Subject: Hand-cranked roller crusher for home winemakers

Hello,

We sell pails, hoppers and stands to home winemakers and want to add a hand-cranked roller crusher for grapes and soft berries. It lies across a fermenting pail; one hand cranks and the other steadies it. We expect to sell 5,000 a year. Without the hopper it should cost us no more than 40 euros to make.

The fruit is 12 to 20 mm across. The berries must burst, but seeds up to 3 mm thick must come through whole. A full 7-litre hopper should go through in three minutes at an easy 50 turns a minute. Crushing takes about 5 N m at the crank, and we want no more than 40 N at the hand. Someone will lean on a jammed crank sooner or later: 25 N m must break nothing, and turning back should free it. A full hopper and the steadying hand press down with 200 N.

It has to fit three things we already sell:

- The pail is 375 mm high and 290 to 300 mm across the rim, with rings up to 304 mm across that start 25 mm below the rim. The crusher must not slide off, and wherever it slides the turning crank must miss the pail by 5 mm.
- The stand holds the crusher 200 mm above larger vessels, with four M6 studs at 418 x 191 mm on two cross bars 40 mm wide and 230 mm long.
- The hopper has end walls 154 mm apart, which we will notch to suit, and we will shape its chute to match. Its two flat lips are 0.6 to 0.8 mm thick, with outer edges 178 mm apart. It must be held down and released without tools, with less than 30 N at the thumb.

The crusher goes into a 550 mm carton and should weigh no more than 4 kg. Whatever touches fruit or juice must suit food contact under EU 1935/2004. It gets sticky, is hosed down after use and spends the winter in a damp cellar.

Regards

# The design

## What the pail, the hopper and a jam ask for

Three neighbours fix most of the outline. The hopper's end walls, 154 mm apart, must pass between the side members. The stand's studs, 418 mm apart, set the least length. The pail decides where the crank may swing.

The crank radius is 165 mm. Crushing at 5 N m then takes 5 / 0.165 = 30 N at the hand. A jam of 25 N m means 152 N on the grip, and that load sizes the drive.

## Getting hold of a wet grape

One roller against a fixed plate is the cheapest crusher, but the plate drags on the berry while the roller pulls it. Two rollers turning toward each other pull from both sides.

The gap must exceed a 3 mm seed and stay well under a 12 mm berry. I set 4.5 mm between the tip circles, which are 48.5 mm across. A 20 mm berry then touches each roller 39 degrees above the line of centres, since (48.5 + 4.5) / (48.5 + 20) = cos 39°. Smooth rollers would need a friction coefficient of tan 39° = 0.8, and wet skin on metal gives perhaps 0.3. At 0.3, smooth rollers would have to be about 350 mm across. So the rollers get 20 saw-tooth flutes about 2 mm deep, steep faces leading into the gap, with tips rounded to 0.4 mm.

The rollers are solid aluminium, 118 mm long and about 0.49 kg each. Solid steel would add 1.9 kg to the pair and break the 4 kg limit. A hollow section would be lighter still but would hold juice.

## Keeping the gap while the fruit pushes

Four separate bearings would leave the gap to the welded frame and to bolts with 0.25 mm of play each way. Instead, one moulded acetal block at each end holds both shafts at 53 mm centres, so the force that parts the rollers stays inside the block. The 12 mm shafts run in plain 12.2 mm bores with oil holes on top. Ball bearings would need seals against juice and cost more, and 50 turns a minute does not call for them.

The block's bolt holes are slots that allow 1 mm each way along the shafts. The end float is therefore set to 0.8 mm with a feeler, whatever the weld has done.

## From the hand to both rollers

Two equal gears turn the rollers at 1:1. They have 15 teeth of module 3.5, a pitch diameter of 52.5 mm, and run 0.5 mm wider than that so that wet polyamide can swell.

If the driven roller blocks, one tooth carries 25 / 0.02625 = 952 N. Over the 13 mm face the root sees 952 / (13 x 3.5 x 0.29) = 72 MPa, against roughly 100 MPa for wet glass-filled polyamide. But the flanks bear straight over only 8 mm, which alone would see 117 MPa; the rest has draft. Module 2 with 26 teeth would reach 107 MPa even over the whole face. Cut steel gears would be stronger, but they cost more and want grease beside the fruit.

The torque enters through metal. A 5 mm pin through the drive shaft lies in a slot in the roller's far end; its shear is 25,000 / 12 / 19.6 = 106 MPa. Four dogs on the gear fit slots in the roller's near end. Each takes about 607 N, which bends its root to about 48 MPa. A 3 mm pin only keeps the gear on. The arm's D hole is the weak point: on half of the 9 mm flat, 10 mm long, its edge sees 25,000 x 3 / (10 x 4.5²) = 370 MPa, and S235 yields at 235 MPa.

In a jam the hand bends the drive shaft over the 158 mm from grip to bearing: 24 N m, or 141 MPa. With torsion this comes to about 190 MPa, before tooth loads and pin holes. Annealed 304 yields near 200 MPa, so the shafts are cold-drawn 304 with a yield of 500 MPa.

The same jam lifts the drive shaft's near bearing with about 1,060 N: 780 N from the teeth and 280 N from the hand. The nearer bolt holds about 780 N of this. The other 280 N bends the acetal block between its bearings, 40 mm from where the driven shaft presses it down. With a cored base only 8 mm high there, the fillet would see 280 x 40 / 147 = 76 MPa, past acetal's yield of about 65 MPa, and the block would flex up to 2 mm. So a bridge as high as the bearings, 22 mm, joins them. Cored to 3 mm walls, it sees 280 x 40 / 753 = 15 MPa. The most that is left is 780 x 6 / 101 = 46 MPa in the 8 mm lugs beside the bolts, and the block flexes about 0.3 mm.

The crank arm is 25 x 10 mm flat bar. A straight one would pass within about 1 mm of the pail's rings once the crusher has slid, so two bends carry it 22 mm outward.

## A frame that lies on a pail

A ring nested in the rim would locate itself but could not reach the stand's studs. Two 25 mm square rails, 490 mm long and 160 mm apart, do both jobs. They lie across the rim, let the hopper walls pass, and carry 7 mm holes for the studs. Two 30 x 20 mm cross members join them and take the hopper's lips.

Stainless tube would be the easy answer over food, but the cost target decides for mild steel with powder coat. Water in the tubes must then not drip into the pail. Plugs close the rail ends, closed-end rivet nuts fill the fixing holes, and no tube has a hole in its underside over the pail. The open stud holes lie outside the rim and let the rails drain.

Four rubber feet hang outside the rim. They leave a circle of about 310 mm for a 300 mm rim and stop 12 mm down, above the pail's rings.

## Holding the hopper by thumb

Loose wing nuts would get lost in the pulp. Each lip gets two stainless plates that turn on shoulder bolts and stay on the frame. The shoulder leaves 0.8 mm above the plate for a wave washer, whose friction holds the plate where it is left. The long lobe reaches about 22 mm from the bolt, and the lip ends 15 mm from it.

## Making 5,000 a year

- Rails and cross members are stock tube, sawn square, drilled in a jig, MIG welded and then coated. A warning is printed on the coat in two-part ink. Plastics and rivet nuts go in after the oven.
- The rollers are sawn from one extrusion, bored, slotted and anodised. Both ends are alike, so the second roller is the same piece turned end for end.
- Gears, blocks, sleeves, plugs and grip are injection moulded, with draft and cored sections. The gear bore is reamed afterwards.
- Feet are compression moulded.
- Shafts are bright bar, cross-drilled; the drive shaft gets a milled flat.
- The arm is bent bar with a broached D hole. The grip spindle is turned.
- Lock plates are blanked and bent, and their bolts are cold headed.
- Grooved pins, washers, rivet nuts, screws and the spindle nut are bought.

## Order of assembly

1. Weld and coat the frame and print the warning. Fit plugs, rivet nuts, feet and lock plates.
2. Press the roller pin into each shaft, slide on roller and gear, and press in the gear pin.
3. Mesh the two shafts, add thrust washers and sleeves, and slide on the blocks.
4. Lower this unit onto the rails, set the float and bolt it down.
5. Build grip, spindle and arm, slide the arm onto the shaft's flat and tighten its side screw.

## Check against the brief

The model that follows still lacks the printed warning and the changes asked for below, the longer shoulder on the lock bolts among them; they hold up the release.

- **Seeds whole:** met for 3 mm seeds; the gap is 4.5 mm, and about 4.25 mm with all play closed.
- **Berries burst:** to be tested.
- **Hopper in three minutes:** to be tested. A full gap passes 127 mm/s x 4.5 x 118 mm, about 4 litres a minute.
- **Hand force, 40 N:** to be tested; 30 N before friction, which may take another 1.6 N m.
- **Jam, 25 N m:** not met as drawn, and to be tested once mended. The arm's D hole needs a longer seat or stronger steel. The gear teeth see 72 of 100 MPa only if the whole face shares the load; that must be worked out, or the straight 8 mm widened. The lugs of the acetal blocks see 46 of 65 MPa.
- **Jam freed by turning back:** met; there is no ratchet.
- **200 N down:** met; 100 N at the middle of a cross member gives about 4.5 MPa, and the rails on the stand see 50 x 112.5 / 1,042 = 5.4 MPa, against a yield of 235 MPa.
- **Pail:** met; the feet hold the frame on, and the crank clears by more than 10 mm, where 5 mm is asked, with the frame slid against them.
- **Stand and hopper fit:** met; on the stand the crank reaches 141 mm below the rails, of the 200 mm there. The shut plates cover the hopper's lips by about 7 mm and need no tool.
- **Thumb force, 30 N:** missed on the thickest lip. I estimate 15 N for turning, but 35 to 45 N for the moment when a plate climbs a 0.8 mm lip. A longer shoulder on the lock bolts must ease the wave washer; its length has to be tried, since it also loosens the plates' hold.
- **Length, 550 mm:** met, 496 mm over the plugs.
- **Mass, 4 kg:** met, about 3.6 kg by calculation.
- **Food contact:** to be tested, with supplier declarations.
- **Hosing and damp storage:** to be tested, the printed warning included; water can enter the rails through the stud holes, and rust protection inside them is still to be chosen.
- **40 euros:** not costed; quotes for all pieces and the assembly must be added up before release. The coated mild steel, the single roller extrusion, the moulded gears and the plain bearings serve it.

Other trade-offs and open points remain. A chip in the coat can rust above the pail, so a food-safe repair or stainless tube has yet to be settled. The hopper is the only guard over rollers and gears, so the front rail is to carry a lasting warning, printed on its outer face beyond the pail's rim: crush only with the hopper locked on, and keep hands clear whenever the crank turns. Print stops no hand once the hopper is off: a guard on the frame is still to be agreed with the buyer, as is a chute that keeps fingers off the rollers. The two plates of a pair touch if both lobes point at each other. Rims much over 300 mm meet the feet and need the stand. And 30 N down on the grip tips an empty crusher, so the steadying hand is needed.

design.py (build123d, millimetres) builds the pieces and their assembly, and ends with product, the parts list, where each made piece names the folder of its shop programs. Its other words: bodies: what moves as one, the first standing still; joins: how the copies of a body hold; joints: a tree, each at 0 in the pose drawn; holds_by: the pair that keeps a setting, or hand, or load; flexible: thin and springy; couples: gears, screws, belts and cables; order: each copy with the way it comes from, and how far; show: about six seconds of the product at work; prop: only held or worked on; carries: the load of its use; yearly: how many are made in a year; spec: the ratings, loads, sizes and flows of such a product.

FILE: design.py
from math import acos, cos, degrees, pi, radians, sqrt, tan

from build123d import *


DRAFT = 0.5  # the least on moulded walls

# Fasteners, with ISO 273 clearance holes. Washers: bore, across, thick. Heads and nuts: thread, across flats, high.
M4, M4_PITCH, M5, M5_PITCH, M10, M10_PITCH = 4, 0.7, 5, 0.8, 10, 1.5
M5_CLEAR, M5_WASHER, M5_HEAD = 5.5, (5.3, 10, 1), (M5, 8, 3.5)
M10_WASHER, M10_NUT = (10.5, 18, 1.6), (M10, 16, 5)
M5_PAN = (9.5, 3.7)  # the foot screws' head: across, high
BLOCK_BOLT_L, LOCK_BOLT_L, CRANK_SCREW_L, FOOT_SCREW_L = 20, 10, 10, 16
# Closed-end rivet nuts shut every fixing hole of the frame. Thread, hole before coating, head across, long as set
RIVET_NUT, LOCK_RIVET_NUT = (M5, 7.2, 8, 15), (M4, 6.2, 7, 13)
RIVET_HEAD, RIVET_SHANK, RIVET_END = 0.5, 4, 1.5  # along the nut: low head, plain shank, closed end
RIVET_RECESS = 8.5  # for that head, in feet and blocks

# The user's 20 L pail, without its bail
BUCKET_H, BUCKET_TOP, BUCKET_BASE, BUCKET_WALL, BUCKET_AT = 375, 286, 260, 2, (2, -11, 0)
BUCKET_BANDS = [(0, 6, 292), (26, 2, 304), (42, 36, 304)]  # below the rim, high, across

# Frame
RAIL_L, RAIL, TUBE_WALL, TUBE_R = 490, 25, 1.5, 2
CROSS_L, CROSS_W, CROSS_H, CROSS_X = 160, 30, 20, 96.5
HOLE_Y, STAND_X, STAND_D = 95.5, 209, 7
RAIL_Y, RAIL_Z, DECK = (CROSS_L + RAIL) / 2, BUCKET_H + RAIL / 2, BUCKET_H + RAIL
PLUG_CAP = 3
PLUG_DEPTH, PLUG_BODY, PLUG_WALL, PLUG_RIB, PLUG_LEAD, PLUG_TIGHT = 14, 21, 1.5, 2, 3, 0.6
FOOT_X, FOOT_D, FOOT_H, FOOT_TAPER = 137, 21, 12, 4
FOOT_FLOOR, FOOT_RECESS, FOOT_HOLE = 5, 11, 5.2

# Gears
MODULE, TEETH, PRESSURE_ANGLE, GEAR_W, GEAR_L, GEAR_BOSS = 3.5, 15, 20, 13, 17.5, 22
GEAR_NOTCH = (4.2, 4)  # across the boss: wide, deep. Its pin only keeps the gear on; the dogs drive
TOOTH_THINNING = 0.1
TOOTH_LAND = 8  # the flanks bear straight over this width at the web, and have draft only toward the open side
GEAR_POCKET, GEAR_WEB, HUB_D, HUB_L = 25, 3, 20, 8.5
RIM_HOLE, RIM_CIRCLE = 4.5, 34  # the deep rim is cored under each tooth and solid under each root
DOG_W, DOG_CENTRES, DOG_L = 5, 24, 5.5  # four dogs on the hub reach into the roller
CENTRES = MODULE * TEETH + 0.5  # room for wet polyamide to swell

# Rollers and shafts
ROLLER_D, ROLLER_L, FLUTES, FLUTE_DEPTH, FLUTE_R, FLUTE_PHASE = 49, 118, 20, 2.4, 0.4, 3
SLOT_W, SLOT_DEPTH = DOG_W + 0.2, DOG_L + 0.5  # a cross in each end: for the dogs at the near end, the pin at the far one
SHAFT_D, SHAFT_CHAMFER, SHAFT_PROUD = 12, 0.8, 1
SHAFT_PLAY = 0.05  # bright bar h9 is used as drawn, so rollers, gears and crank are cut to it
BORE = SHAFT_D + SHAFT_PLAY
ROLLER_PIN, GEAR_PIN, PIN_L = 5, 3, 22  # solid centre-grooved pins ISO 8742
PIN_PLAY = 0.15  # each pin stands so far off the floor of its slot
PIN_TIGHT = 0.02  # the ridges beside the grooves stand 0.2 over size and fold in; drawn as a plain band of like grip

# Bearing blocks
BLOCK_L, BLOCK_W, BLOCK_H, BLOCK_EDGE_R, BEARING_D, BEARING_H, BOLT_PITCH = 110, 17, 8, 0.8, 22, 11, 91
OIL_D, OIL_MOUTH = 3, 5
BEARING_BORE = 12.2  # runs as moulded
BLOCK_WALL, BLOCK_RIB, BLOCK_BOSS, BLOCK_SHOULDER = 3, 2, 10, 7
BLOCK_SHIFT = 2  # slots under the washers take up the frame's tolerance: the end float is set with a feeler
END_FLOAT = 0.8
THRUST_WASHER = (13, 20, 2)  # ISO 7092 M12
SPACER_D, SPACER_BORE = 20, 12.5

# Crank
ARM_W, ARM_T, ARM_Y, ARM_HEAD, ARM_TAIL, CRANK_R = 25, 10, -172, 12.5, 11, 165
ARM_KNEE, ARM_OFFSET, ARM_ANGLE, ARM_BEND_R, ARM_EDGE_R = 25, 22, 19, 20, 1
CRANK_FLAT, CRANK_SEAT = 4, ARM_T + SHAFT_PROUD  # the D seat: its flat from the axis, its length
GRIP_L, GRIP_EDGE_R, GRIP_DS = 93, 1.5, (18, 23, 24)  # at its root, middle and end
GRIP_PLAY, GRIP_FLOAT = 0.3, 2  # the float leaves room for damp polyamide to grow in length
SPINDLE_D, SPINDLE_L = 13, 75
SPINDLE_STUD, SPINDLE_PLAIN, SPINDLE_HOLE = 19, 9, 10.1  # the stud is plain where it passes washer and arm
SPINDLE_HEAD, SPINDLE_SLOT = (18, 6), (2, 2.5)  # across and deep

# Hopper locks: discs on an off-centre shoulder bolt, with one segment bent up for the thumb.
# The hopper, the only guard of rollers and gears, is off. Its lips, 0.6 to 0.8 thick, lie on the cross members and end 15 short of the bolts.
# A plate is open with its tab toward the hopper. As the lobe is turned inward, the bend rides up on the lip and lifts the plate against the wave washer.
LOCK_X, LOCK_Y, LOCK_PITCH = 104, 15.5, 45
LOCK_D, LOCK_T, LOCK_BEND_R, LOCK_K = 34, 1.5, 2.5, 0.43
LOCK_CENTRE, LOCK_FLAT = (4, 6.5), 10  # from the bolt: the disc's centre, the start of the bend
LOCK_BEND = pi / 2 * (LOCK_BEND_R + LOCK_K * LOCK_T)
LOCK_HEAD = (10, 4)  # across flats, high
NYLON_WASHER = (8, 14, RIVET_HEAD)  # round the rivet nut's head, and thinner than the lip
WAVE_WASHER, WAVE_GAP = (6.4, 12, 0.5), 0.8
LOCK_SHOULDER, LOCK_HOLE = (6, LOCK_T + WAVE_GAP), 6.2  # screwed tight on the rivet nut, the shoulder sets that gap

# Places
SHAFT_Z, SHAFT_END = DECK + BEARING_H, RAIL_Y + RAIL / 2
BLOCK_FACE = HOLE_Y - BLOCK_W / 2
SPACER_L = BLOCK_FACE - THRUST_WASHER[2] - (ROLLER_L + HUB_L + GEAR_L + END_FLOAT) / 2
WASHER_Y = BLOCK_FACE - SPACER_L - THRUST_WASHER[2]
ROLLER_FAR = WASHER_Y - END_FLOAT / 2
ROLLER_NEAR = ROLLER_FAR - ROLLER_L
GEAR_Y = ROLLER_NEAR - HUB_L
GEAR_PIN_Y = GEAR_Y - GEAR_L + GEAR_NOTCH[1] - PIN_PLAY - GEAR_PIN / 2
ROLLER_PIN_Y = ROLLER_FAR - SLOT_DEPTH + PIN_PLAY + ROLLER_PIN / 2
PINS = ((GEAR_PIN, GEAR_PIN_Y), (ROLLER_PIN, ROLLER_PIN_Y))
DRIVE_L, DRIVEN_L = SHAFT_END - ARM_Y + CRANK_SEAT, 2 * SHAFT_END + SHAFT_PROUD
GRIP_Y = ARM_Y - ARM_OFFSET - ARM_T - M10_WASHER[2]
CROSS_TOP = RAIL_Z + CROSS_H / 2
LOCK_Z = CROSS_TOP + RIVET_HEAD
CORNERS = [(-1, -1), (-1, 1), (1, -1), (1, 1)]
FEET = [(i * FOOT_X, j * RAIL_Y) for i, j in CORNERS]
BOLTS = [(i * BOLT_PITCH / 2, j * HOLE_Y) for i, j in CORNERS]
LOCKS = [(i * LOCK_X, LOCK_Y + j * LOCK_PITCH / 2) for i, j in CORNERS]
LOCK_TURNS, LOCK_SHUT = (58, 102, 90, 90), 75  # how each plate is turned; the turn from open to shut
CRANK_TURN = 2
SHAFTS = DRIVE, DRIVEN = (-CENTRES / 2, -CRANK_TURN), (CENTRES / 2, CRANK_TURN)

UP, DOWN = (Align.CENTER, Align.CENTER, Align.MIN), (Align.CENTER, Align.CENTER, Align.MAX)
FLIP = Rot(180, 0, 0)


def polar(r, angle):
    return Vector(r, 0).rotate(Axis.Z, angle)


def make_rail():
    with BuildPart() as rail:
        with BuildSketch(Plane.YZ):
            RectangleRounded(RAIL, RAIL, TUBE_R)
            offset(amount=-TUBE_WALL, mode=Mode.SUBTRACT)
        extrude(amount=RAIL_L / 2, both=True)
        with Locations((0, HOLE_Y - RAIL_Y)):
            with GridLocations(2 * STAND_X, 0, 2, 1):
                Hole(STAND_D / 2)
            with GridLocations(BOLT_PITCH, 0, 2, 1):
                Cylinder(RIVET_NUT[1] / 2, RAIL, align=UP, mode=Mode.SUBTRACT)
        with GridLocations(2 * FOOT_X, 0, 2, 1):
            Cylinder(RIVET_NUT[1] / 2, RAIL, align=DOWN, mode=Mode.SUBTRACT)
    return rail.part


def make_cross_member(side):
    with BuildPart() as member:
        with BuildSketch(Plane.XZ):
            RectangleRounded(CROSS_W, CROSS_H, TUBE_R)
            offset(amount=-TUBE_WALL, mode=Mode.SUBTRACT)
        extrude(amount=CROSS_L / 2, both=True)
        with Locations((side * (LOCK_X - CROSS_X), LOCK_Y)), GridLocations(0, LOCK_PITCH, 1, 2):
            Cylinder(LOCK_RIVET_NUT[1] / 2, CROSS_H, align=UP, mode=Mode.SUBTRACT)
    return member.part


def make_end_plug():
    """A thin hollow spigot. Its walls bow inward and press their ribs against the tube's bore."""
    crest = (RAIL - 2 * TUBE_WALL + PLUG_TIGHT) / 2
    with BuildPart() as plug:
        with BuildSketch():
            RectangleRounded(RAIL, RAIL, TUBE_R)
        extrude(amount=PLUG_CAP, taper=2 * DRAFT)
        fillet(plug.edges().group_by(Axis.Z)[-1], 1)
        with BuildSketch():
            RectangleRounded(PLUG_BODY, PLUG_BODY, PLUG_WALL + 1)
        extrude(amount=-PLUG_DEPTH, taper=DRAFT)
        with BuildPart(mode=Mode.PRIVATE) as rib:
            with BuildSketch():
                Circle(PLUG_RIB / 2)
            extrude(amount=PLUG_LEAD - PLUG_DEPTH, taper=DRAFT)
            extrude(rib.faces().sort_by(Axis.Z)[0], amount=PLUG_LEAD - 1, taper=20)
        with PolarLocations(crest - PLUG_RIB / 2, 4), GridLocations(0, PLUG_BODY / 3, 1, 2):
            add(rib.part)
        with BuildSketch(Plane.XY.offset(PLUG_CAP - PLUG_WALL)):
            RectangleRounded(PLUG_BODY - 2 * PLUG_WALL, PLUG_BODY - 2 * PLUG_WALL, 1)
        extrude(amount=-PLUG_DEPTH - PLUG_CAP, taper=-DRAFT, mode=Mode.SUBTRACT)
    return plug.part


def make_foot():
    with BuildPart() as foot:
        with BuildSketch():
            Circle(FOOT_D / 2)
        extrude(amount=-FOOT_H, taper=FOOT_TAPER)
        fillet(foot.edges().sort_by(Axis.Z)[0], 1.5)
        CounterBoreHole(FOOT_HOLE / 2, RIVET_RECESS / 2, RIVET_HEAD)
        with BuildSketch(Plane.XY.offset(-FOOT_H)):
            Circle(FOOT_RECESS / 2)
        extrude(amount=FOOT_H - FOOT_FLOOR, taper=2 * DRAFT, mode=Mode.SUBTRACT)
    return foot.part


def make_bearing_block():
    with BuildPart() as block:
        with BuildSketch(Plane.XZ) as side:
            Rectangle(BLOCK_L + 2, BLOCK_H, align=(Align.CENTER, Align.MIN))
            Rectangle(CENTRES, BEARING_H + BEARING_D / 2, align=(Align.CENTER, Align.MIN))  # a bridge, for the jam
            with Locations((0, BEARING_H)), GridLocations(CENTRES, 0, 2, 1):
                Circle(BEARING_D / 2)
                Rectangle(BEARING_D, BEARING_H, align=(Align.CENTER, Align.MAX))
            fillet(side.vertices().group_by(Axis.Y)[1].sort_by(Axis.X)[1:-1], 2)
        extrude(amount=BLOCK_W, both=True)
        with BuildSketch():
            RectangleRounded(BLOCK_L, BLOCK_W, 2)
        extrude(amount=2 * BEARING_D, taper=2 * DRAFT, mode=Mode.INTERSECT)
        fillet(block.faces().sort_by(Axis.X)[0].edges().sort_by(Axis.Z)[-1], BLOCK_EDGE_R)
        with BuildSketch():  # cored from below, between ribs and bolt bosses
            Rectangle(BLOCK_L - 2 * BLOCK_WALL, BLOCK_W - 2 * BLOCK_WALL)
            Rectangle(BOLT_PITCH, BLOCK_RIB, mode=Mode.SUBTRACT)
            with GridLocations(BOLT_PITCH, 0, 2, 1):
                Rectangle(BLOCK_BOSS, BLOCK_W, mode=Mode.SUBTRACT)
        extrude(amount=BLOCK_H - BLOCK_WALL, taper=2 * DRAFT, mode=Mode.SUBTRACT)
        with BuildSketch():  # and higher into the shoulders of each bearing
            with GridLocations(CENTRES, 0, 2, 1):
                Rectangle(BEARING_D - 2 * BLOCK_RIB, BLOCK_W - 2 * BLOCK_WALL)
            Rectangle(BOLT_PITCH, BLOCK_RIB, mode=Mode.SUBTRACT)
        extrude(amount=BLOCK_SHOULDER, taper=2 * DRAFT, mode=Mode.SUBTRACT)
        with BuildSketch():  # and highest into the bridge between the bearings
            Rectangle(CENTRES - BEARING_D, BLOCK_W - 2 * BLOCK_WALL)
            Rectangle(BOLT_PITCH, BLOCK_RIB, mode=Mode.SUBTRACT)
        extrude(amount=BEARING_H + BEARING_D / 2 - BLOCK_WALL, taper=2 * DRAFT, mode=Mode.SUBTRACT)
        with Locations((0, 0, BEARING_H)), GridLocations(CENTRES, 0, 2, 1):
            Cylinder(BEARING_BORE / 2 + BLOCK_RIB, BLOCK_W - BLOCK_WALL, rotation=(90, 0, 0))
            Cylinder(BEARING_BORE / 2, BLOCK_W, rotation=(90, 0, 0), mode=Mode.SUBTRACT)
            with Locations((0, 0, BEARING_D / 2)):
                CounterSinkHole(OIL_D / 2, OIL_MOUTH / 2, BEARING_D / 2)
        for d, high in ((M5_CLEAR, BLOCK_H), (RIVET_RECESS, RIVET_HEAD)):
            with BuildSketch(), GridLocations(BOLT_PITCH, 0, 2, 1):
                SlotCenterToCenter(BLOCK_SHIFT, d, rotation=90)
            extrude(amount=high, taper=DRAFT, mode=Mode.SUBTRACT)
    return block.part


def cross(width):
    """The outline of a gear's dogs, and of the slots that take them."""
    with BuildSketch() as outline:
        for angle in (0, 90):
            SlotCenterToCenter(DOG_CENTRES, width, rotation=angle)
    return outline.sketch


def roller_section():
    """Saw-tooth flutes. The second roller is turned end for end, so that both lead into the gap with their steep faces."""
    with BuildSketch() as section:
        Polygon(*[polar(r, FLUTE_PHASE + k * 360 / FLUTES) for k in range(FLUTES)
                  for r in (ROLLER_D / 2, ROLLER_D / 2 - FLUTE_DEPTH)], align=None)
        fillet(section.vertices(), FLUTE_R)
    return section.sketch


def make_roller():
    """Solid, so that it holds no juice."""
    section, slots = roller_section(), cross(SLOT_W)
    with BuildPart() as roller:
        extrude(section, amount=ROLLER_L)
        Hole(BORE / 2)
        with BuildSketch(Plane.XY, Plane.XY.offset(ROLLER_L - SLOT_DEPTH)):
            add(slots)
        extrude(amount=SLOT_DEPTH, mode=Mode.SUBTRACT)
    return roller.part


def gear_outline(z, less=0):
    """Involute teeth with full round roots, smaller all round by less. They stand a quarter pitch off the pin, so that two like gears mesh."""
    pitch_r = MODULE * TEETH / 2
    base_r, tip_r, root_r = pitch_r * cos(radians(PRESSURE_ANGLE)), pitch_r + MODULE - less, pitch_r - 1.25 * MODULE - less
    involute = lambda r: degrees(tan(acos(base_r / r)) - acos(base_r / r))
    half = lambda r: 90 / TEETH - degrees(TOOTH_THINNING / 2 / pitch_r + less / base_r) + involute(pitch_r) - involute(r)
    radii, step = (base_r, pitch_r, pitch_r + MODULE / 2, tip_r), 360 / TEETH
    with BuildSketch(Plane.XY.offset(z)) as outline:
        with BuildLine():
            for a in ((k + 0.25) * step for k in range(TEETH)):
                Spline(*[polar(r, a - half(r)) for r in radii])
                ThreePointArc(*[polar(tip_r, a + k * half(tip_r)) for k in (-1, 0, 1)])
                Spline(*[polar(r, a + half(r)) for r in radii[::-1]])
                ThreePointArc(polar(base_r, a + half(base_r)), polar(root_r, a + step / 2), polar(base_r, a + step - half(base_r)))
        make_face()
    return outline.sketch


def make_gear(bored=True):
    floor, eased, slope = GEAR_W - GEAR_WEB, GEAR_W - TOOTH_LAND, tan(radians(DRAFT))
    teeth = [gear_outline(0, 2 * slope * eased), gear_outline(eased), gear_outline(GEAR_W)]
    dogs = cross(DOG_W + 2 * slope * (floor + HUB_L))
    with BuildPart() as gear:
        loft(teeth, ruled=True)
        with BuildSketch(Plane.XY.offset(GEAR_W)):
            Circle(GEAR_BOSS / 2)
        extrude(amount=GEAR_L - GEAR_W, taper=2 * DRAFT)
        with BuildSketch(Plane.XY.offset(GEAR_L)):
            Rectangle(GEAR_BOSS + 2, GEAR_NOTCH[0])
        extrude(amount=-GEAR_NOTCH[1], taper=DRAFT, mode=Mode.SUBTRACT)
        with BuildSketch():
            Circle(GEAR_POCKET / 2)
            with PolarLocations(RIM_CIRCLE / 2, TEETH, 90 / TEETH):
                Circle(RIM_HOLE / 2)
        extrude(amount=floor, taper=2 * DRAFT, mode=Mode.SUBTRACT)
        with BuildSketch(Plane.XY.offset(floor)):
            Circle(HUB_D / 2)
        extrude(amount=-floor - HUB_L, taper=DRAFT)
        with BuildSketch(Plane.XY.offset(floor)):
            add(dogs)
        extrude(amount=-floor - HUB_L - DOG_L, taper=DRAFT)
        if bored:
            Hole(BORE / 2)
    return gear.part


def make_spacer():
    with BuildPart() as spacer:
        with BuildSketch():
            Circle(SPACER_D / 2)
        extrude(amount=SPACER_L, taper=DRAFT)
        with BuildSketch():
            Circle(SPACER_BORE / 2)
        extrude(amount=SPACER_L, taper=DRAFT, mode=Mode.SUBTRACT)
    return spacer.part


def make_driven_shaft(length=DRIVEN_L):
    """From its far end, z = 0, toward the crank."""
    with BuildPart() as shaft:
        Cylinder(SHAFT_D / 2, length, align=UP)
        chamfer(shaft.edges().filter_by(GeomType.CIRCLE), SHAFT_CHAMFER)
        for d, y in PINS:
            with Locations((0, 0, SHAFT_END - y)):
                Cylinder(d / 2, 2 * SHAFT_D, rotation=(0, 90, 0), mode=Mode.SUBTRACT)
    return shaft.part


def make_drive_shaft():
    with BuildPart() as shaft:
        add(make_driven_shaft(DRIVE_L))
        with BuildSketch(Plane.XY.offset(DRIVE_L)), Locations((0, CRANK_FLAT - SHAFT_PLAY)):
            Rectangle(BORE, BORE, align=(Align.CENTER, Align.MIN))
        extrude(amount=-CRANK_SEAT, mode=Mode.SUBTRACT)
    return shaft.part


def make_crank_arm():
    """The shaft's D hole on the z axis, the grip toward -y. The flat drives; the side screw bears on it and takes up the play."""
    knee = ARM_KNEE + ARM_OFFSET / tan(radians(ARM_ANGLE))
    with BuildPart() as arm:
        with BuildLine(Plane.YZ):
            FilletPolyline((ARM_HEAD, 0), (-ARM_KNEE, 0), (-knee, ARM_OFFSET), (-CRANK_R - ARM_TAIL, ARM_OFFSET), radius=ARM_BEND_R)
        with BuildSketch(Plane.XZ.offset(-ARM_HEAD)):
            RectangleRounded(ARM_W, ARM_T, ARM_EDGE_R)
        sweep()
        with BuildSketch():
            Circle(BORE / 2)
            split(bisect_by=Plane.YZ.offset(-CRANK_FLAT))
        extrude(amount=ARM_T, both=True, mode=Mode.SUBTRACT)
        Cylinder(M5 / 2, ARM_W, rotation=(0, -90, 0), align=UP, mode=Mode.SUBTRACT)  # tapped
        with Locations((0, -CRANK_R)):
            Hole(SPINDLE_HOLE / 2)
    return arm.part


def make_grip():
    """From its outer end, z = 0, to its root. It runs on the spindle's shank at the root, and on its head."""
    root, middle, end = (d / 2 for d in GRIP_DS)
    with BuildPart() as grip:
        with BuildSketch(Plane.XZ):
            with BuildLine():
                side = Line((end, GRIP_EDGE_R), (middle, GRIP_L / 2))
                TangentArc(side @ 1, (root, GRIP_L), tangent=side % 1)
                Polyline((root, GRIP_L), (0, GRIP_L), (0, 0), (end - GRIP_EDGE_R, 0))
                RadiusArc((end - GRIP_EDGE_R, 0), (end, GRIP_EDGE_R), -GRIP_EDGE_R)
            make_face()
        revolve()
        for d, deep in ((SPINDLE_D, GRIP_L), (SPINDLE_HEAD[0], GRIP_L - SPINDLE_L + GRIP_FLOAT)):
            with BuildSketch(Plane.XY.offset(deep)):
                Circle((d + GRIP_PLAY) / 2)
            extrude(amount=-deep, taper=-2 * DRAFT, mode=Mode.SUBTRACT)
    return grip.part


def make_grip_spindle():
    with BuildPart() as spindle:
        Cylinder(SPINDLE_D / 2, SPINDLE_L, align=UP)
        Cylinder(M10 / 2, SPINDLE_STUD, align=DOWN)
        chamfer(spindle.edges().sort_by(Axis.Z)[0], 1)
        with Locations((0, 0, SPINDLE_L + SPINDLE_HEAD[1])):
            Cylinder(SPINDLE_HEAD[0] / 2, SPINDLE_HEAD[1], align=DOWN)
            Box(SPINDLE_HEAD[0] + 2, *SPINDLE_SLOT, align=DOWN, mode=Mode.SUBTRACT)
    return spindle.part

def make_lock_plate(hand):
    x, y = hand * LOCK_CENTRE[0], LOCK_CENTRE[1]
    outer = LOCK_BEND_R + LOCK_T
    with BuildPart() as plate:
        with BuildSketch():
            with Locations((x, y)):
                Circle(LOCK_D / 2)
            split(bisect_by=Plane.XZ.offset(-LOCK_FLAT))
            Circle(LOCK_HOLE / 2, mode=Mode.SUBTRACT)
        extrude(amount=LOCK_T)
        bend = Axis((0, LOCK_FLAT, outer), (1, 0, 0))
        sections = []
        for share in (0, 0.25, 0.5, 0.75, 1):
            chord = 2 * sqrt(LOCK_D ** 2 / 4 - (LOCK_FLAT + share * LOCK_BEND - y) ** 2)
            with BuildSketch(Plane.XZ.offset(-LOCK_FLAT), mode=Mode.PRIVATE) as section, Locations((x, LOCK_T / 2)):
                Rectangle(chord, LOCK_T)
            sections.append(section.sketch.rotate(bend, 90 * share))
        loft(sections)
        with BuildSketch(Plane.XZ.offset(-LOCK_FLAT - outer)):
            with Locations((x, outer + y - LOCK_FLAT - LOCK_BEND)):
                Circle(LOCK_D / 2)
            split(bisect_by=Plane.ZX.offset(outer))
        extrude(amount=LOCK_T)
    return plate.part


def make_lock_bolt():
    head = make_hexagon(*LOCK_HEAD)
    with BuildPart() as bolt:
        Cylinder(M4 / 2, LOCK_BOLT_L, align=DOWN)
        chamfer(bolt.edges().sort_by(Axis.Z)[0], M4_PITCH)
        Cylinder(LOCK_SHOULDER[0] / 2, LOCK_SHOULDER[1], align=UP)
        with Locations((0, 0, LOCK_SHOULDER[1])):
            add(head)
    return bolt.part

def make_bucket():
    top, base = BUCKET_TOP / 2, BUCKET_BASE / 2
    with BuildPart() as bucket:
        Cone(base, top, BUCKET_H, align=UP)
        fillet(bucket.edges().sort_by(Axis.Z)[0], 3)
        for below, high, d in BUCKET_BANDS:
            with Locations((0, 0, BUCKET_H - below)):
                Cylinder(d / 2, high, align=DOWN)
        with Locations((0, 0, BUCKET_WALL)):
            Cone(base - BUCKET_WALL, top - BUCKET_WALL, BUCKET_H - BUCKET_WALL, align=UP, mode=Mode.SUBTRACT)
    return bucket.part


def make_ring(bore, d, high):
    with BuildPart() as ring:
        Cylinder(d / 2, high, align=UP)
        Hole(bore / 2)
    return ring.part


def make_grooved_pin(d):
    with BuildPart(Plane.YZ) as pin:
        Cylinder(d / 2, PIN_L)
        chamfer(pin.edges().filter_by(GeomType.CIRCLE), d / 10)
        Cylinder((d + PIN_TIGHT) / 2, PIN_L / 3)
    return pin.part


def make_hexagon(flats, high):
    with BuildPart() as hexagon:
        Cylinder(0.6 * flats, high, align=UP)
        chamfer(hexagon.edges().filter_by(GeomType.CIRCLE), 0.11 * flats)
        with BuildSketch():
            RegularPolygon(flats / 2, 6, major_radius=False)
        extrude(amount=high, mode=Mode.INTERSECT)
    return hexagon.part


def make_bolt(d, flats, high, length):
    with BuildPart() as bolt:
        add(make_hexagon(flats, high))
        Cylinder(d / 2, length, align=DOWN)
    return bolt.part


def make_nut(d, flats, high):
    with BuildPart() as nut:
        add(make_hexagon(flats, high))
        Hole(d / 2)
    return nut.part


def make_foot_screw():
    with BuildPart() as screw:
        Cylinder(M5_PAN[0] / 2, M5_PAN[1], align=UP)
        fillet(screw.edges().sort_by(Axis.Z)[-1], 1.9)
        Cylinder(M5 / 2, FOOT_SCREW_L, align=DOWN)
    return screw.part


def make_rivet_nut(d, hole, head, length):
    with BuildPart() as nut:  # without the fold that setting raises inside the tube
        Cylinder(hole / 2, length, align=UP)
        Cylinder(head / 2, RIVET_HEAD, align=DOWN)
        Cylinder(d / 2, 2 * (length - RIVET_END), mode=Mode.SUBTRACT)
    return nut.part


def on_shaft(shaft, y, way=-1):
    """A place on a shaft: z along it, toward the crank or (way = 1) away; x along its cross pins."""
    x, turn = shaft
    return Plane((x, y, SHAFT_Z), Vector(0, 0, 1).rotate(Axis.Y, turn), (0, way, 0)).location


def on_crank(y, radius=CRANK_R):
    return on_shaft(DRIVE, y) * Location((-radius, 0, 0), -90)


if __name__ == "__main__":
    rail, plug, foot, block = make_rail(), make_end_plug(), make_foot(), make_bearing_block()
    roller, gear, spacer = make_roller(), make_gear(), make_spacer()
    left_lock, right_lock, lock_bolt = make_lock_plate(-1), make_lock_plate(1), make_lock_bolt()
    block_washer, thrust_washer = make_ring(*M5_WASHER), make_ring(*THRUST_WASHER)
    nylon_washer, wave_washer = make_ring(*NYLON_WASHER), make_ring(*WAVE_WASHER)
    gear_pin, roller_pin = make_grooved_pin(GEAR_PIN), make_grooved_pin(ROLLER_PIN)
    block_bolt, foot_screw = make_bolt(*M5_HEAD, BLOCK_BOLT_L), make_foot_screw()
    rivet_nut, lock_rivet_nut = make_rivet_nut(*RIVET_NUT), make_rivet_nut(*LOCK_RIVET_NUT)
    nut_seats = [Location((*at, BUCKET_H)) for at in FEET] + [Location((*at, DECK)) * FLIP for at in BOLTS]
    washer_seats = [Location((x, way * WASHER_Y, SHAFT_Z), (-way * 90, 0, 0)) for way in (-1, 1) for x, _ in SHAFTS]
    assembly = Compound(children=[
        Location(BUCKET_AT) * make_bucket(),  # Bucket-1
        Location((0, -RAIL_Y, RAIL_Z), (0, 0, 180)) * rail,  # Rail-1
        Location((0, RAIL_Y, RAIL_Z)) * rail,  # Rail-2
        Location((-CROSS_X, 0, RAIL_Z)) * make_cross_member(-1),  # Left cross member-1
        Location((CROSS_X, 0, RAIL_Z)) * make_cross_member(1),  # Right cross member-1
        *[Location((i * RAIL_L / 2, j * RAIL_Y, RAIL_Z), (0, i * 90, 0)) * plug for i, j in CORNERS],  # End plug
        *[seat * rivet_nut for seat in nut_seats],  # Rivet nut
        *[Location((*at, BUCKET_H)) * foot for at in FEET],  # Foot
        *[Location((*at, BUCKET_H - FOOT_FLOOR)) * FLIP * foot_screw for at in FEET],  # Foot screw
        *[Location((0, y, DECK)) * block for y in (-HOLE_Y, HOLE_Y)],  # Bearing block
        *[Location((*at, DECK + BLOCK_H + M5_WASHER[2])) * block_bolt for at in BOLTS],  # Block bolt
        *[Location((*at, DECK + BLOCK_H)) * block_washer for at in BOLTS],  # Block washer
        on_shaft(DRIVE, SHAFT_END) * make_drive_shaft(),  # Drive shaft-1
        on_shaft(DRIVEN, SHAFT_END) * make_driven_shaft(),  # Driven shaft-1
        on_shaft(DRIVE, ROLLER_NEAR, 1) * roller,  # Roller-1
        on_shaft(DRIVEN, ROLLER_FAR) * roller,  # Roller-2
        *[on_shaft(s, GEAR_Y) * gear for s in SHAFTS],  # Gear
        *[on_shaft(s, GEAR_PIN_Y) * gear_pin for s in SHAFTS],  # Gear pin
        *[on_shaft(s, ROLLER_PIN_Y) * roller_pin for s in SHAFTS],  # Roller pin
        *[seat * thrust_washer for seat in washer_seats],  # Thrust washer
        *[seat * Location((0, 0, THRUST_WASHER[2])) * spacer for seat in washer_seats],  # Spacer
        on_crank(ARM_Y - ARM_T / 2, 0) * make_crank_arm(),  # Crank arm-1
        on_crank(ARM_Y - ARM_T / 2, 0) * Location((SHAFT_PLAY - CRANK_FLAT - CRANK_SCREW_L, 0, 0), (0, -90, 30)) * make_bolt(*M5_HEAD, CRANK_SCREW_L),  # Crank screw-1
        on_crank(GRIP_Y + M10_WASHER[2]) * make_ring(*M10_WASHER),  # Grip washer-1
        on_crank(GRIP_Y - GRIP_FLOAT / 2 - GRIP_L) * FLIP * make_grip(),  # Grip-1
        on_crank(GRIP_Y) * make_grip_spindle(),  # Grip spindle-1
        on_crank(ARM_Y - ARM_OFFSET) * FLIP * make_nut(*M10_NUT),  # Spindle nut-1
        *[Location((*LOCKS[k], LOCK_Z), LOCK_TURNS[k]) * left_lock for k in (0, 3)],  # Left lock plate
        *[Location((*LOCKS[k], LOCK_Z), LOCK_TURNS[k]) * right_lock for k in (1, 2)],  # Right lock plate
        *[Location((*at, CROSS_TOP)) * FLIP * lock_rivet_nut for at in LOCKS],  # Lock rivet nut
        *[Location((*at, CROSS_TOP)) * nylon_washer for at in LOCKS],  # Nylon washer
        *[Location((*at, LOCK_Z + LOCK_T)) * wave_washer for at in LOCKS],  # Wave washer
        *[Location((*at, LOCK_Z)) * lock_bolt for at in LOCKS],  # Lock bolt
    ])


def copies(name, *numbers):
    return [f"{name}-{n}" for n in numbers or (1, 2, 3, 4)]


def put(names, way, travel):
    return {"put": names, "from": way, "travel": travel}


LEFT, RIGHT, FRONT, BACK, BELOW, ABOVE = [-1, 0, 0], [1, 0, 0], [0, -1, 0], [0, 1, 0], [0, 0, -1], [0, 0, 1]
CROSS_MEMBERS, CORNER_RAILS = ["Left cross member-1", "Right cross member-1"], copies("Rail", 1, 2, 1, 2)
LOCK_PLATES = ["Left lock plate-1", "Right lock plate-1", "Right lock plate-2", "Left lock plate-2"]


def roller_steps(n, shaft):
    """Roller and gear are trapped between two pins. The far pin drives the roller, and the roller the gear's dogs."""
    along_pins = list(Vector(ABOVE).rotate(Axis.Y, SHAFTS[n - 1][1]))
    return [{"put": [shaft]}, put(copies("Roller pin", n), along_pins, 30), put(copies("Roller", n), FRONT, 270),
            put(copies("Gear", n), FRONT, 160), put(copies("Gear pin", n), along_pins, 50)]


def stainless(name, grams):
    return {"bought": name, "material": "stainless steel 304", "finish": BRIGHT, "grams": grams}


def closed_rivet_nut(sizes, pitch, grams):
    d, length = sizes[0], sizes[-1]
    return stainless(f"closed-end low-head blind rivet nut M{d}", grams) | {
        "threads": [{"male": False, "d": d, "pitch": pitch, "from": [0, 0, RIVET_SHANK], "to": [0, 0, length - RIVET_END]}]}


DRIVE_STEPS, DRIVEN_STEPS = roller_steps(1, "Drive shaft-1"), roller_steps(2, "Driven shaft-1")
CRUSHER_STEPS = [
    {"put": ["Rail-1"]}, put(CROSS_MEMBERS, BACK, 20), put(["Rail-2"], BACK, 20),
    put(copies("End plug", 1, 2), LEFT, 20), put(copies("End plug", 3, 4), RIGHT, 20),
    put(copies("Rivet nut"), BELOW, 20), put(copies("Rivet nut", 5, 6, 7, 8), ABOVE, 20), put(copies("Lock rivet nut"), ABOVE, 20),
    put(copies("Foot"), BELOW, 20), put(copies("Foot screw"), BELOW, 30),
    put(copies("Nylon washer"), ABOVE, 20), put(LOCK_PLATES, ABOVE, 20), put(copies("Wave washer"), ABOVE, 20), put(copies("Lock bolt"), ABOVE, 30),
    {"group": "driven roller", "steps": DRIVEN_STEPS},
    {"group": "rollers", "steps": [
        *DRIVE_STEPS, put(["@driven roller"], RIGHT, 30),
        put(copies("Thrust washer", 1, 2), FRONT, 120), put(copies("Spacer", 1, 2), FRONT, 120), put(["Bearing block-1"], FRONT, 110),
        put(copies("Thrust washer", 3, 4), BACK, 40), put(copies("Spacer", 3, 4), BACK, 40), put(["Bearing block-2"], BACK, 30)]},
    put(["@rollers"], ABOVE, 50), put(copies("Block washer"), ABOVE, 20), put(copies("Block bolt"), ABOVE, 60),
    {"group": "crank", "steps": [
        {"put": ["Grip spindle-1"]}, put(["Grip-1"], BACK, 130), put(["Grip washer-1"], BACK, 30),
        put(["Crank arm-1"], BACK, 30), put(["Spindle nut-1"], BACK, 20)]},
    put(["@crank"], FRONT, 30), put(["Crank screw-1"], list(Vector(LEFT).rotate(Axis.Y, -CRANK_TURN)), 20),
]
GREEN, BLACK, BRIGHT = "#0f8a40 paint", "black plastic", "stainless steel"

product = {
    "name": "Hand-cranked twin-roller fruit crusher",
    "yearly": 5000,
    "pieces": {
        "Rail": {"folder": "rail", "material": "mild steel S235", "finish": GREEN},
        "Left cross member": {"folder": "left_cross_member", "material": "mild steel S235", "finish": GREEN},
        "Right cross member": {"folder": "right_cross_member", "material": "mild steel S235", "finish": GREEN},
        "End plug": {"folder": "end_plug", "material": "LDPE", "finish": BLACK, "flexible": True},  # drawn unsprung
        "Foot": {"folder": "foot", "material": "rubber EPDM", "finish": "black rubber"},
        "Bearing block": {"folder": "bearing_block", "material": "acetal (POM)", "finish": BLACK},
        "Roller": {"folder": "roller", "material": "aluminium 6063-T6", "finish": "aluminium"},
        "Gear": {"folder": "gear", "material": "PA6-GF30", "finish": BLACK},
        "Spacer": {"folder": "spacer", "material": "PA6", "finish": BLACK},
        # The shafts need cold-drawn bar with a yield of 500 MPa (+C800), the spindle 350 (+C700); only the grade is named
        "Drive shaft": {"folder": "drive_shaft", "material": "stainless steel 304", "finish": BRIGHT},
        "Driven shaft": {"folder": "driven_shaft", "material": "stainless steel 304", "finish": BRIGHT},
        "Crank arm": {"folder": "crank_arm", "material": "mild steel S235", "finish": GREEN,
                      "threads": [{"male": False, "d": M5, "pitch": M5_PITCH, "from": [-ARM_W / 2, 0, 0], "to": [-CRANK_FLAT, 0, 0]}]},
        "Grip": {"folder": "grip", "material": "PA6", "finish": BLACK},
        "Grip spindle": {"folder": "grip_spindle", "material": "stainless steel 303", "finish": BRIGHT,
                         "threads": [{"male": True, "d": M10, "pitch": M10_PITCH, "from": [0, 0, -SPINDLE_PLAIN], "to": [0, 0, -SPINDLE_STUD]}]},
        "Left lock plate": {"folder": "left_lock_plate", "material": "stainless steel 304", "finish": BRIGHT},
        "Right lock plate": {"folder": "right_lock_plate", "material": "stainless steel 304", "finish": BRIGHT},
        "Lock bolt": {"folder": "lock_bolt", "material": "stainless steel 304", "finish": BRIGHT,
                      "threads": [{"male": True, "d": M4, "pitch": M4_PITCH, "from": [0, 0, 0], "to": [0, 0, -LOCK_BOLT_L]}]},
        # Screws and nut are stainless A2, and every male thread has a locking patch (DIN 267-28); only size and finish are named
        "Block bolt": {"bought": f"ISO4017 M5x{BLOCK_BOLT_L}", "finish": BRIGHT},
        "Block washer": {"bought": "ISO7089 M5", "finish": BRIGHT},
        "Crank screw": {"bought": f"ISO4017 M5x{CRANK_SCREW_L}", "finish": BRIGHT},
        "Foot screw": {"bought": f"ISO7045 M5x{FOOT_SCREW_L}", "finish": BRIGHT},
        "Spindle nut": {"bought": "ISO4035 M10", "finish": BRIGHT},
        "Grip washer": stainless("washer ISO 7092 M10", 2),
        "Wave washer": {"bought": "DIN137 M6", "finish": BRIGHT},  # wavy, drawn flat
        "Nylon washer": {"bought": "nylon shim washer {} x {} x {}".format(*NYLON_WASHER), "material": "PA6", "finish": "white plastic", "grams": 0.1},
        "Thrust washer": stainless("washer ISO 7092 M12", 3),
        "Gear pin": stainless(f"grooved pin ISO 8742 {GEAR_PIN} x {PIN_L}", 1.2),
        "Roller pin": stainless(f"grooved pin ISO 8742 {ROLLER_PIN} x {PIN_L}", 3.4),
        "Rivet nut": closed_rivet_nut(RIVET_NUT, M5_PITCH, 2.8),
        "Lock rivet nut": closed_rivet_nut(LOCK_RIVET_NUT, M4_PITCH, 2),
        # The pail is the user's own: the crusher lies on it and fills it, and the maker neither buys nor ships it
        "Bucket": {"bought": "20 L food pail", "material": "PP", "finish": "#efe9dc plastic", "grams": 900, "prop": True},
    },
    "bodies": {
        "frame": ["Rail-1", "Rail-2"],  # also takes the thrust washers and spacers, which are free to turn on the shafts
        "drive roller": [step["put"][0] for step in DRIVE_STEPS] + ["Crank arm-1", "Crank screw-1", "Grip spindle-1", "Grip washer-1", "Spindle nut-1"],
        "driven roller": [step["put"][0] for step in DRIVEN_STEPS],
        "grip": ["Grip-1"],
        **{f"lock {n}": [plate] for n, plate in enumerate(LOCK_PLATES, 1)},
    },
    "joins": [
        *[[rail, member, "weld"] for rail in copies("Rail", 1, 2) for member in CROSS_MEMBERS],  # MIG
        *[[plug, rail, "press"] for plug, rail in zip(copies("End plug"), CORNER_RAILS)],
        # Rivet nuts are pulled until they fold behind the wall
        *[[f"Rivet nut-{n}", rail, "crimp"] for n, rail in enumerate(2 * CORNER_RAILS, 1)],
        *[[f"Lock rivet nut-{n}", member, "crimp"] for n, member in enumerate(sorted(2 * CROSS_MEMBERS), 1)],
        *[[f"{pin}-{n}", shaft, "press"] for n, shaft in ((1, "Drive shaft-1"), (2, "Driven shaft-1")) for pin in ("Gear pin", "Roller pin")],
        *[[rail, "Bucket-1", "rests"] for rail in copies("Rail", 1, 2)],
    ],
    "joints": [
        {"name": "crank", "type": "hinge", "on": "frame", "moves": "drive roller", "at": [DRIVE[0], 0, SHAFT_Z], "axis": BACK, "holds_by": "hand"},
        {"name": "driven", "type": "hinge", "on": "frame", "moves": "driven roller", "at": [DRIVEN[0], 0, SHAFT_Z], "axis": BACK},
        {"name": "grip", "type": "hinge", "on": "drive roller", "moves": "grip", "at": list(on_crank(GRIP_Y).position), "axis": BACK},
        # Each lock plate turns all round, unless its neighbour's lobe points at it
        *[{"name": f"lock {n}", "type": "hinge", "on": "frame", "moves": f"lock {n}", "at": [*at, LOCK_Z], "axis": ABOVE,
           "holds_by": [f"Wave washer-{n}", plate]} for n, (at, plate) in enumerate(zip(LOCKS, LOCK_PLATES), 1)],
    ],
    "couples": [{"follows": "driven", "drive": "crank", "ratio": -1, "between": ["Gear-2", "Gear-1"]}],
    "order": [{"put": ["Bucket-1"]}, {"group": "crusher", "steps": CRUSHER_STEPS}, put(["@crusher"], ABOVE, 160)],
    "show": [{"move": {"lock 3": LOCK_SHUT, "lock 4": -LOCK_SHUT, "lock 1": -90 - LOCK_SHUT - LOCK_TURNS[0]}, "seconds": 1},
             {"move": {"lock 2": 270 + LOCK_SHUT - LOCK_TURNS[1]}, "seconds": 1},
             {"move": {"crank": 1080, "grip": -1080}, "seconds": 4, "steady": True}],
    "carries": [{"on": CROSS_MEMBERS, "newtons": 200}],  # a full hopper and a steadying hand
    "spec": {
        "size": [RAIL_L + 2 * PLUG_CAP, None, None],
        "work": [{"drive": "crank", "by": "hand", "out": "driven", "travel": 360, "newtons": 5000}],  # both rollers share it
        "loads": [{"joint": "crank", "newton_metres": 25}],  # a jam
    },
}
